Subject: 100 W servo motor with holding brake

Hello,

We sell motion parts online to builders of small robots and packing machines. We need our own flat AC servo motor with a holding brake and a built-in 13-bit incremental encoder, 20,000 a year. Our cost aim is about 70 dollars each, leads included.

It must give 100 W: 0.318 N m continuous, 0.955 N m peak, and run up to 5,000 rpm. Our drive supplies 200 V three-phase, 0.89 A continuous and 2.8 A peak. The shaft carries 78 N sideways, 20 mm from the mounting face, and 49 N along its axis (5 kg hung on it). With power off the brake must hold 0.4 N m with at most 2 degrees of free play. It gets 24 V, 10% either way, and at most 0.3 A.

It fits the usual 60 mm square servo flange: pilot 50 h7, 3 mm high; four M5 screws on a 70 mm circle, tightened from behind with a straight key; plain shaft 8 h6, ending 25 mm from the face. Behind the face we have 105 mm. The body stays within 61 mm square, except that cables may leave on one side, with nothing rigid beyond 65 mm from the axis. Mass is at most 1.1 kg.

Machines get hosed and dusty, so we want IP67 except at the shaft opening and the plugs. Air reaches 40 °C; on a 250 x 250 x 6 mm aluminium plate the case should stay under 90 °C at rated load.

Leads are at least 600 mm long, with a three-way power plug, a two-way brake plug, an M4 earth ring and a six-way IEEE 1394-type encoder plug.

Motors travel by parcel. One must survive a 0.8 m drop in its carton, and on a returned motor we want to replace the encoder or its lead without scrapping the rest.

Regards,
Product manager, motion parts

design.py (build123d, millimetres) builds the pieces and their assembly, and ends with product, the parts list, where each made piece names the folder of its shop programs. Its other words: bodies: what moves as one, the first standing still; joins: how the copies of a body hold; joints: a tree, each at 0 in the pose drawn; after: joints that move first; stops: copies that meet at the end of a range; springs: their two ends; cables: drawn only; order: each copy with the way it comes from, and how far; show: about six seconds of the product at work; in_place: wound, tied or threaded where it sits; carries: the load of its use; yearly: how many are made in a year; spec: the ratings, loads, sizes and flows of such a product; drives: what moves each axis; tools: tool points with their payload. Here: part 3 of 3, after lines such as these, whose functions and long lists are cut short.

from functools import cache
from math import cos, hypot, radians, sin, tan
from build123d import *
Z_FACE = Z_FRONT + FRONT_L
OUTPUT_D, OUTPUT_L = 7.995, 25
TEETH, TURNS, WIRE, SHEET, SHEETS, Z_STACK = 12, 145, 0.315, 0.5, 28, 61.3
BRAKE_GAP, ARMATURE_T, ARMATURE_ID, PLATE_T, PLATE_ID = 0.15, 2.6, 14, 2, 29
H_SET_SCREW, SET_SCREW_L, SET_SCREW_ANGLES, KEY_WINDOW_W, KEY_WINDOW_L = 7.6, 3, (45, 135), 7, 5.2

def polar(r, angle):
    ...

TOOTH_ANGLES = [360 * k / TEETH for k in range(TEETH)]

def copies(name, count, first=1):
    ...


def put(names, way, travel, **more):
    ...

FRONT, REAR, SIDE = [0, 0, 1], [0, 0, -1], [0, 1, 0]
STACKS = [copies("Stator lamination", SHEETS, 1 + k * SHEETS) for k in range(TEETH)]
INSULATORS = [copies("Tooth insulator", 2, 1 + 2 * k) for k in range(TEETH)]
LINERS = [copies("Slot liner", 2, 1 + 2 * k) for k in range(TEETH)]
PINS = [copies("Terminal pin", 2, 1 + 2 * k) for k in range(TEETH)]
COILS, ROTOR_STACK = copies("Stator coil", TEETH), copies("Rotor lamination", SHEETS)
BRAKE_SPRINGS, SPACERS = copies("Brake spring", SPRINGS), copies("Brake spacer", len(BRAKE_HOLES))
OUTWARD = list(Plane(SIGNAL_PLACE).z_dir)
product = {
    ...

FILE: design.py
    "order": [
        # The dies stack and lock the sheets, stroke by stroke: each pack leaves the press as one part
        {"group": "rotor pack", "steps": [put(sheet, FRONT, 5) for sheet in ROTOR_STACK]},
        *[{"group": f"pack {k + 1}", "steps": [put(sheet, FRONT, 5) for sheet in STACKS[k]]} for k in range(TEETH)],

        {"group": "rotor", "steps": [
            put("Shaft-1", FRONT, 30),
            put("@rotor pack", REAR, 75),
            put("Magnet-1", REAR, 75),  # bonded flush with the core, then magnetised
            {"put": ["Magnet wrap-1"], "in_place": "wound"},
            put("Bearing keeper-1", FRONT, 40),
            put(["Front bearing inner ring-1", "Front bearing outer ring-1"], FRONT, 40),
            put("Circlip-1", FRONT, 30),
            put("Front bracket-1", FRONT, 40),
            put(copies("Keeper screw", 3), REAR, 85),
            put("O-ring-1", REAR, 80),
        ]},
        *[{"group": f"segment {k + 1}", "steps": [
            put(f"@pack {k + 1}", FRONT, 20),
            put(LINERS[k][0], [*polar(1, TOOTH_ANGLES[k] + 90), 0], 8),
            put(LINERS[k][1], [*polar(1, TOOTH_ANGLES[k] - 90), 0], 8),
            put(INSULATORS[k][0], FRONT, 8),
            put(INSULATORS[k][1], REAR, 8),
            put(PINS[k], REAR, 6),
            {"put": [COILS[k]], "in_place": "wound"},
        ]} for k in range(TEETH)],
        {"group": "wiring board", "steps": [put("Connection board-1", REAR, 5), put("Phase socket-1", REAR, 5)]},
        {"group": "stator", "steps": [
            *[put(f"@segment {k + 1}", FRONT, 30) for k in range(TEETH)],
            put("Stator frame-1", FRONT, 30),  # hot, down to its ledge
            put("@wiring board", REAR, 10),
            {"put": ["Stator resin-1"], "in_place": "poured"},
        ]},
        # The power lead's lug and two inner plugs are passed in through the slot before the lug is screwed down
        {"group": "intermediate", "steps": [
            put("Intermediate bracket-1", FRONT, 20),
            put("Earth lug-1", FRONT, 12),
            put("Earth washer-1", FRONT, 12),
            put("Earth screw-1", FRONT, 15),
            put("O-ring-2", FRONT, 8),
            put("O-ring-3", REAR, 8),
        ]},
        {"group": "brake winding", "steps": [put("Brake coil-1", REAR, 12), put("Coil socket-1", SIDE, 5)]},
        {"group": "brake magnet", "steps": [put("Brake yoke-1", REAR, 20), put("@brake winding", REAR, 12), {"put": ["Brake resin-1"], "in_place": "poured"}]},
        {"group": "housing", "steps": [put("Brake housing-1", FRONT, 30), put("Wave washer-1", FRONT, 35), put("O-ring-4", REAR, 8)]},
        {"group": "detector", "steps": [put("Detector board-1", REAR, 5), put("Board link-1", REAR, 5)]},
        {"group": "code disc", "steps": [put("Disc hub-1", REAR, 10), put("Code disc-1", REAR, 10)]},
        {"group": "lamp and board", "steps": [put("Main board-1", REAR, 5), put("Lamp-1", FRONT, 5), put("Link socket-1", FRONT, 5), put("Board socket-1", REAR, 5)]},
        # The rotor goes into the nest first, flange down, with the shaft's tip on an anvil; the stator is guided over it
        put("@rotor", REAR, 30),
        put("@stator", REAR, 85),
        # The brake is built in the open: the disc drops over its hub before the springs are loaded
        put("@intermediate", REAR, 60),
        put("Phase plug-1", SIDE, 22),
        put("@brake magnet", REAR, 45),
        put("Coil plug-1", [1, 0, 0], 30),
        put(BRAKE_SPRINGS, REAR, 40),
        put(SPACERS, REAR, 35),
        put("Armature-1", REAR, 35),
        put("Brake hub-1", REAR, 30),
        put("Brake disc-1", REAR, 30),
        put("Brake plate-1", REAR, 30),
        put(copies("Plate screw", 3), REAR, 50),
        put(["Rear bearing inner ring-1", "Rear bearing outer ring-1"], REAR, 25),  # by its inner ring, against the anvil: no force passes the front bearing
        put("@housing", REAR, 45),
        put(copies("Tie screw", 4), REAR, 80),
        put("Encoder base-1", REAR, 15),
        put(copies("Base screw", 3), REAR, 15),
        put("@detector", REAR, 15),
        put("@code disc", REAR, 15),
        put("Lamp holder-1", REAR, 15),
        put("@lamp and board", REAR, 12),
        put(copies("Holder screw", 2), REAR, 20),
        put("Board plug-1", SIDE, 20),  # passed in through the cover's hole
        *[put(screw, [*polar(1, 180 - a), 0], 30) for screw, a in zip(copies("Hub screw", 2), SET_SCREW_ANGLES)],  # locked with the encoder running
        put("Encoder cover-1", REAR, 25),
        put(copies("Cover screw", 4), REAR, 28),
        # Grommets, outlets and gland slide home along their leads
        put("Signal grommet-1", OUTWARD, 12),
        put("Signal outlet-1", OUTWARD, 12),
        put(copies("Signal outlet screw", 2), OUTWARD, 12),
        put("Power grommet-1", SIDE, 12),
        put("Power outlet-1", SIDE, 15),
        put(copies("Power outlet screw", 2), SIDE, 22),
        put("Power gland-1", SIDE, 12),
        put("Rating label-1", SIDE, 10),
        put(["Signal plug-1", "Signal plug shell-1", "Signal plug insert-1"], FRONT, 30),
        put("Brake plug-1", FRONT, 30),
        put(["Earth terminal-1", "Earth terminal sleeve-1"], FRONT, 30),
        put("Power plug-1", FRONT, 30),
        {"put": [*copies("Power cable tie", 3), *copies("Signal cable tie", 2), "Front cable tie-1", "Back cable tie-1", "Side cable tie-1"], "in_place": "tied"},
    ],
    "show": [
        {"move": {"brake": BRAKE_GAP}, "seconds": 0.5},
        {"move": {"shaft": 1080}, "seconds": 2.5},
        {"move": {"shaft": 900}, "seconds": 0.7},
        {"move": {"shaft": 720}, "seconds": 0.7},
        {"move": {"shaft": 0}, "seconds": 1.4},
        {"move": {"brake": 0}, "seconds": 0.5},
    ],
    # At rated load the winding loses 20 W, iron and bearings 3 and the brake 5. On a plate 250 x 250 x 6 in air of 40 C the body
    # reaches about 80 C; the encoder's parts are rated for 105 C or more. It is sealed except at the shaft and the plugs
    "carries": [{"on": ["Shaft-1"], "newtons": 49}],
    "spec": {
        "grams": 900, "volts": 200, "watts": 100,
        "mates": [["Front bracket-1", "PCD 70"]],
        "loads": [{"on": "Shaft-1", "newtons": 78, "way": [1, 0, 0], "at": [0, 0, Z_FACE + OUTPUT_L - 5]}, {"joint": "shaft", "newton_metres": 0.955}],
    },
}
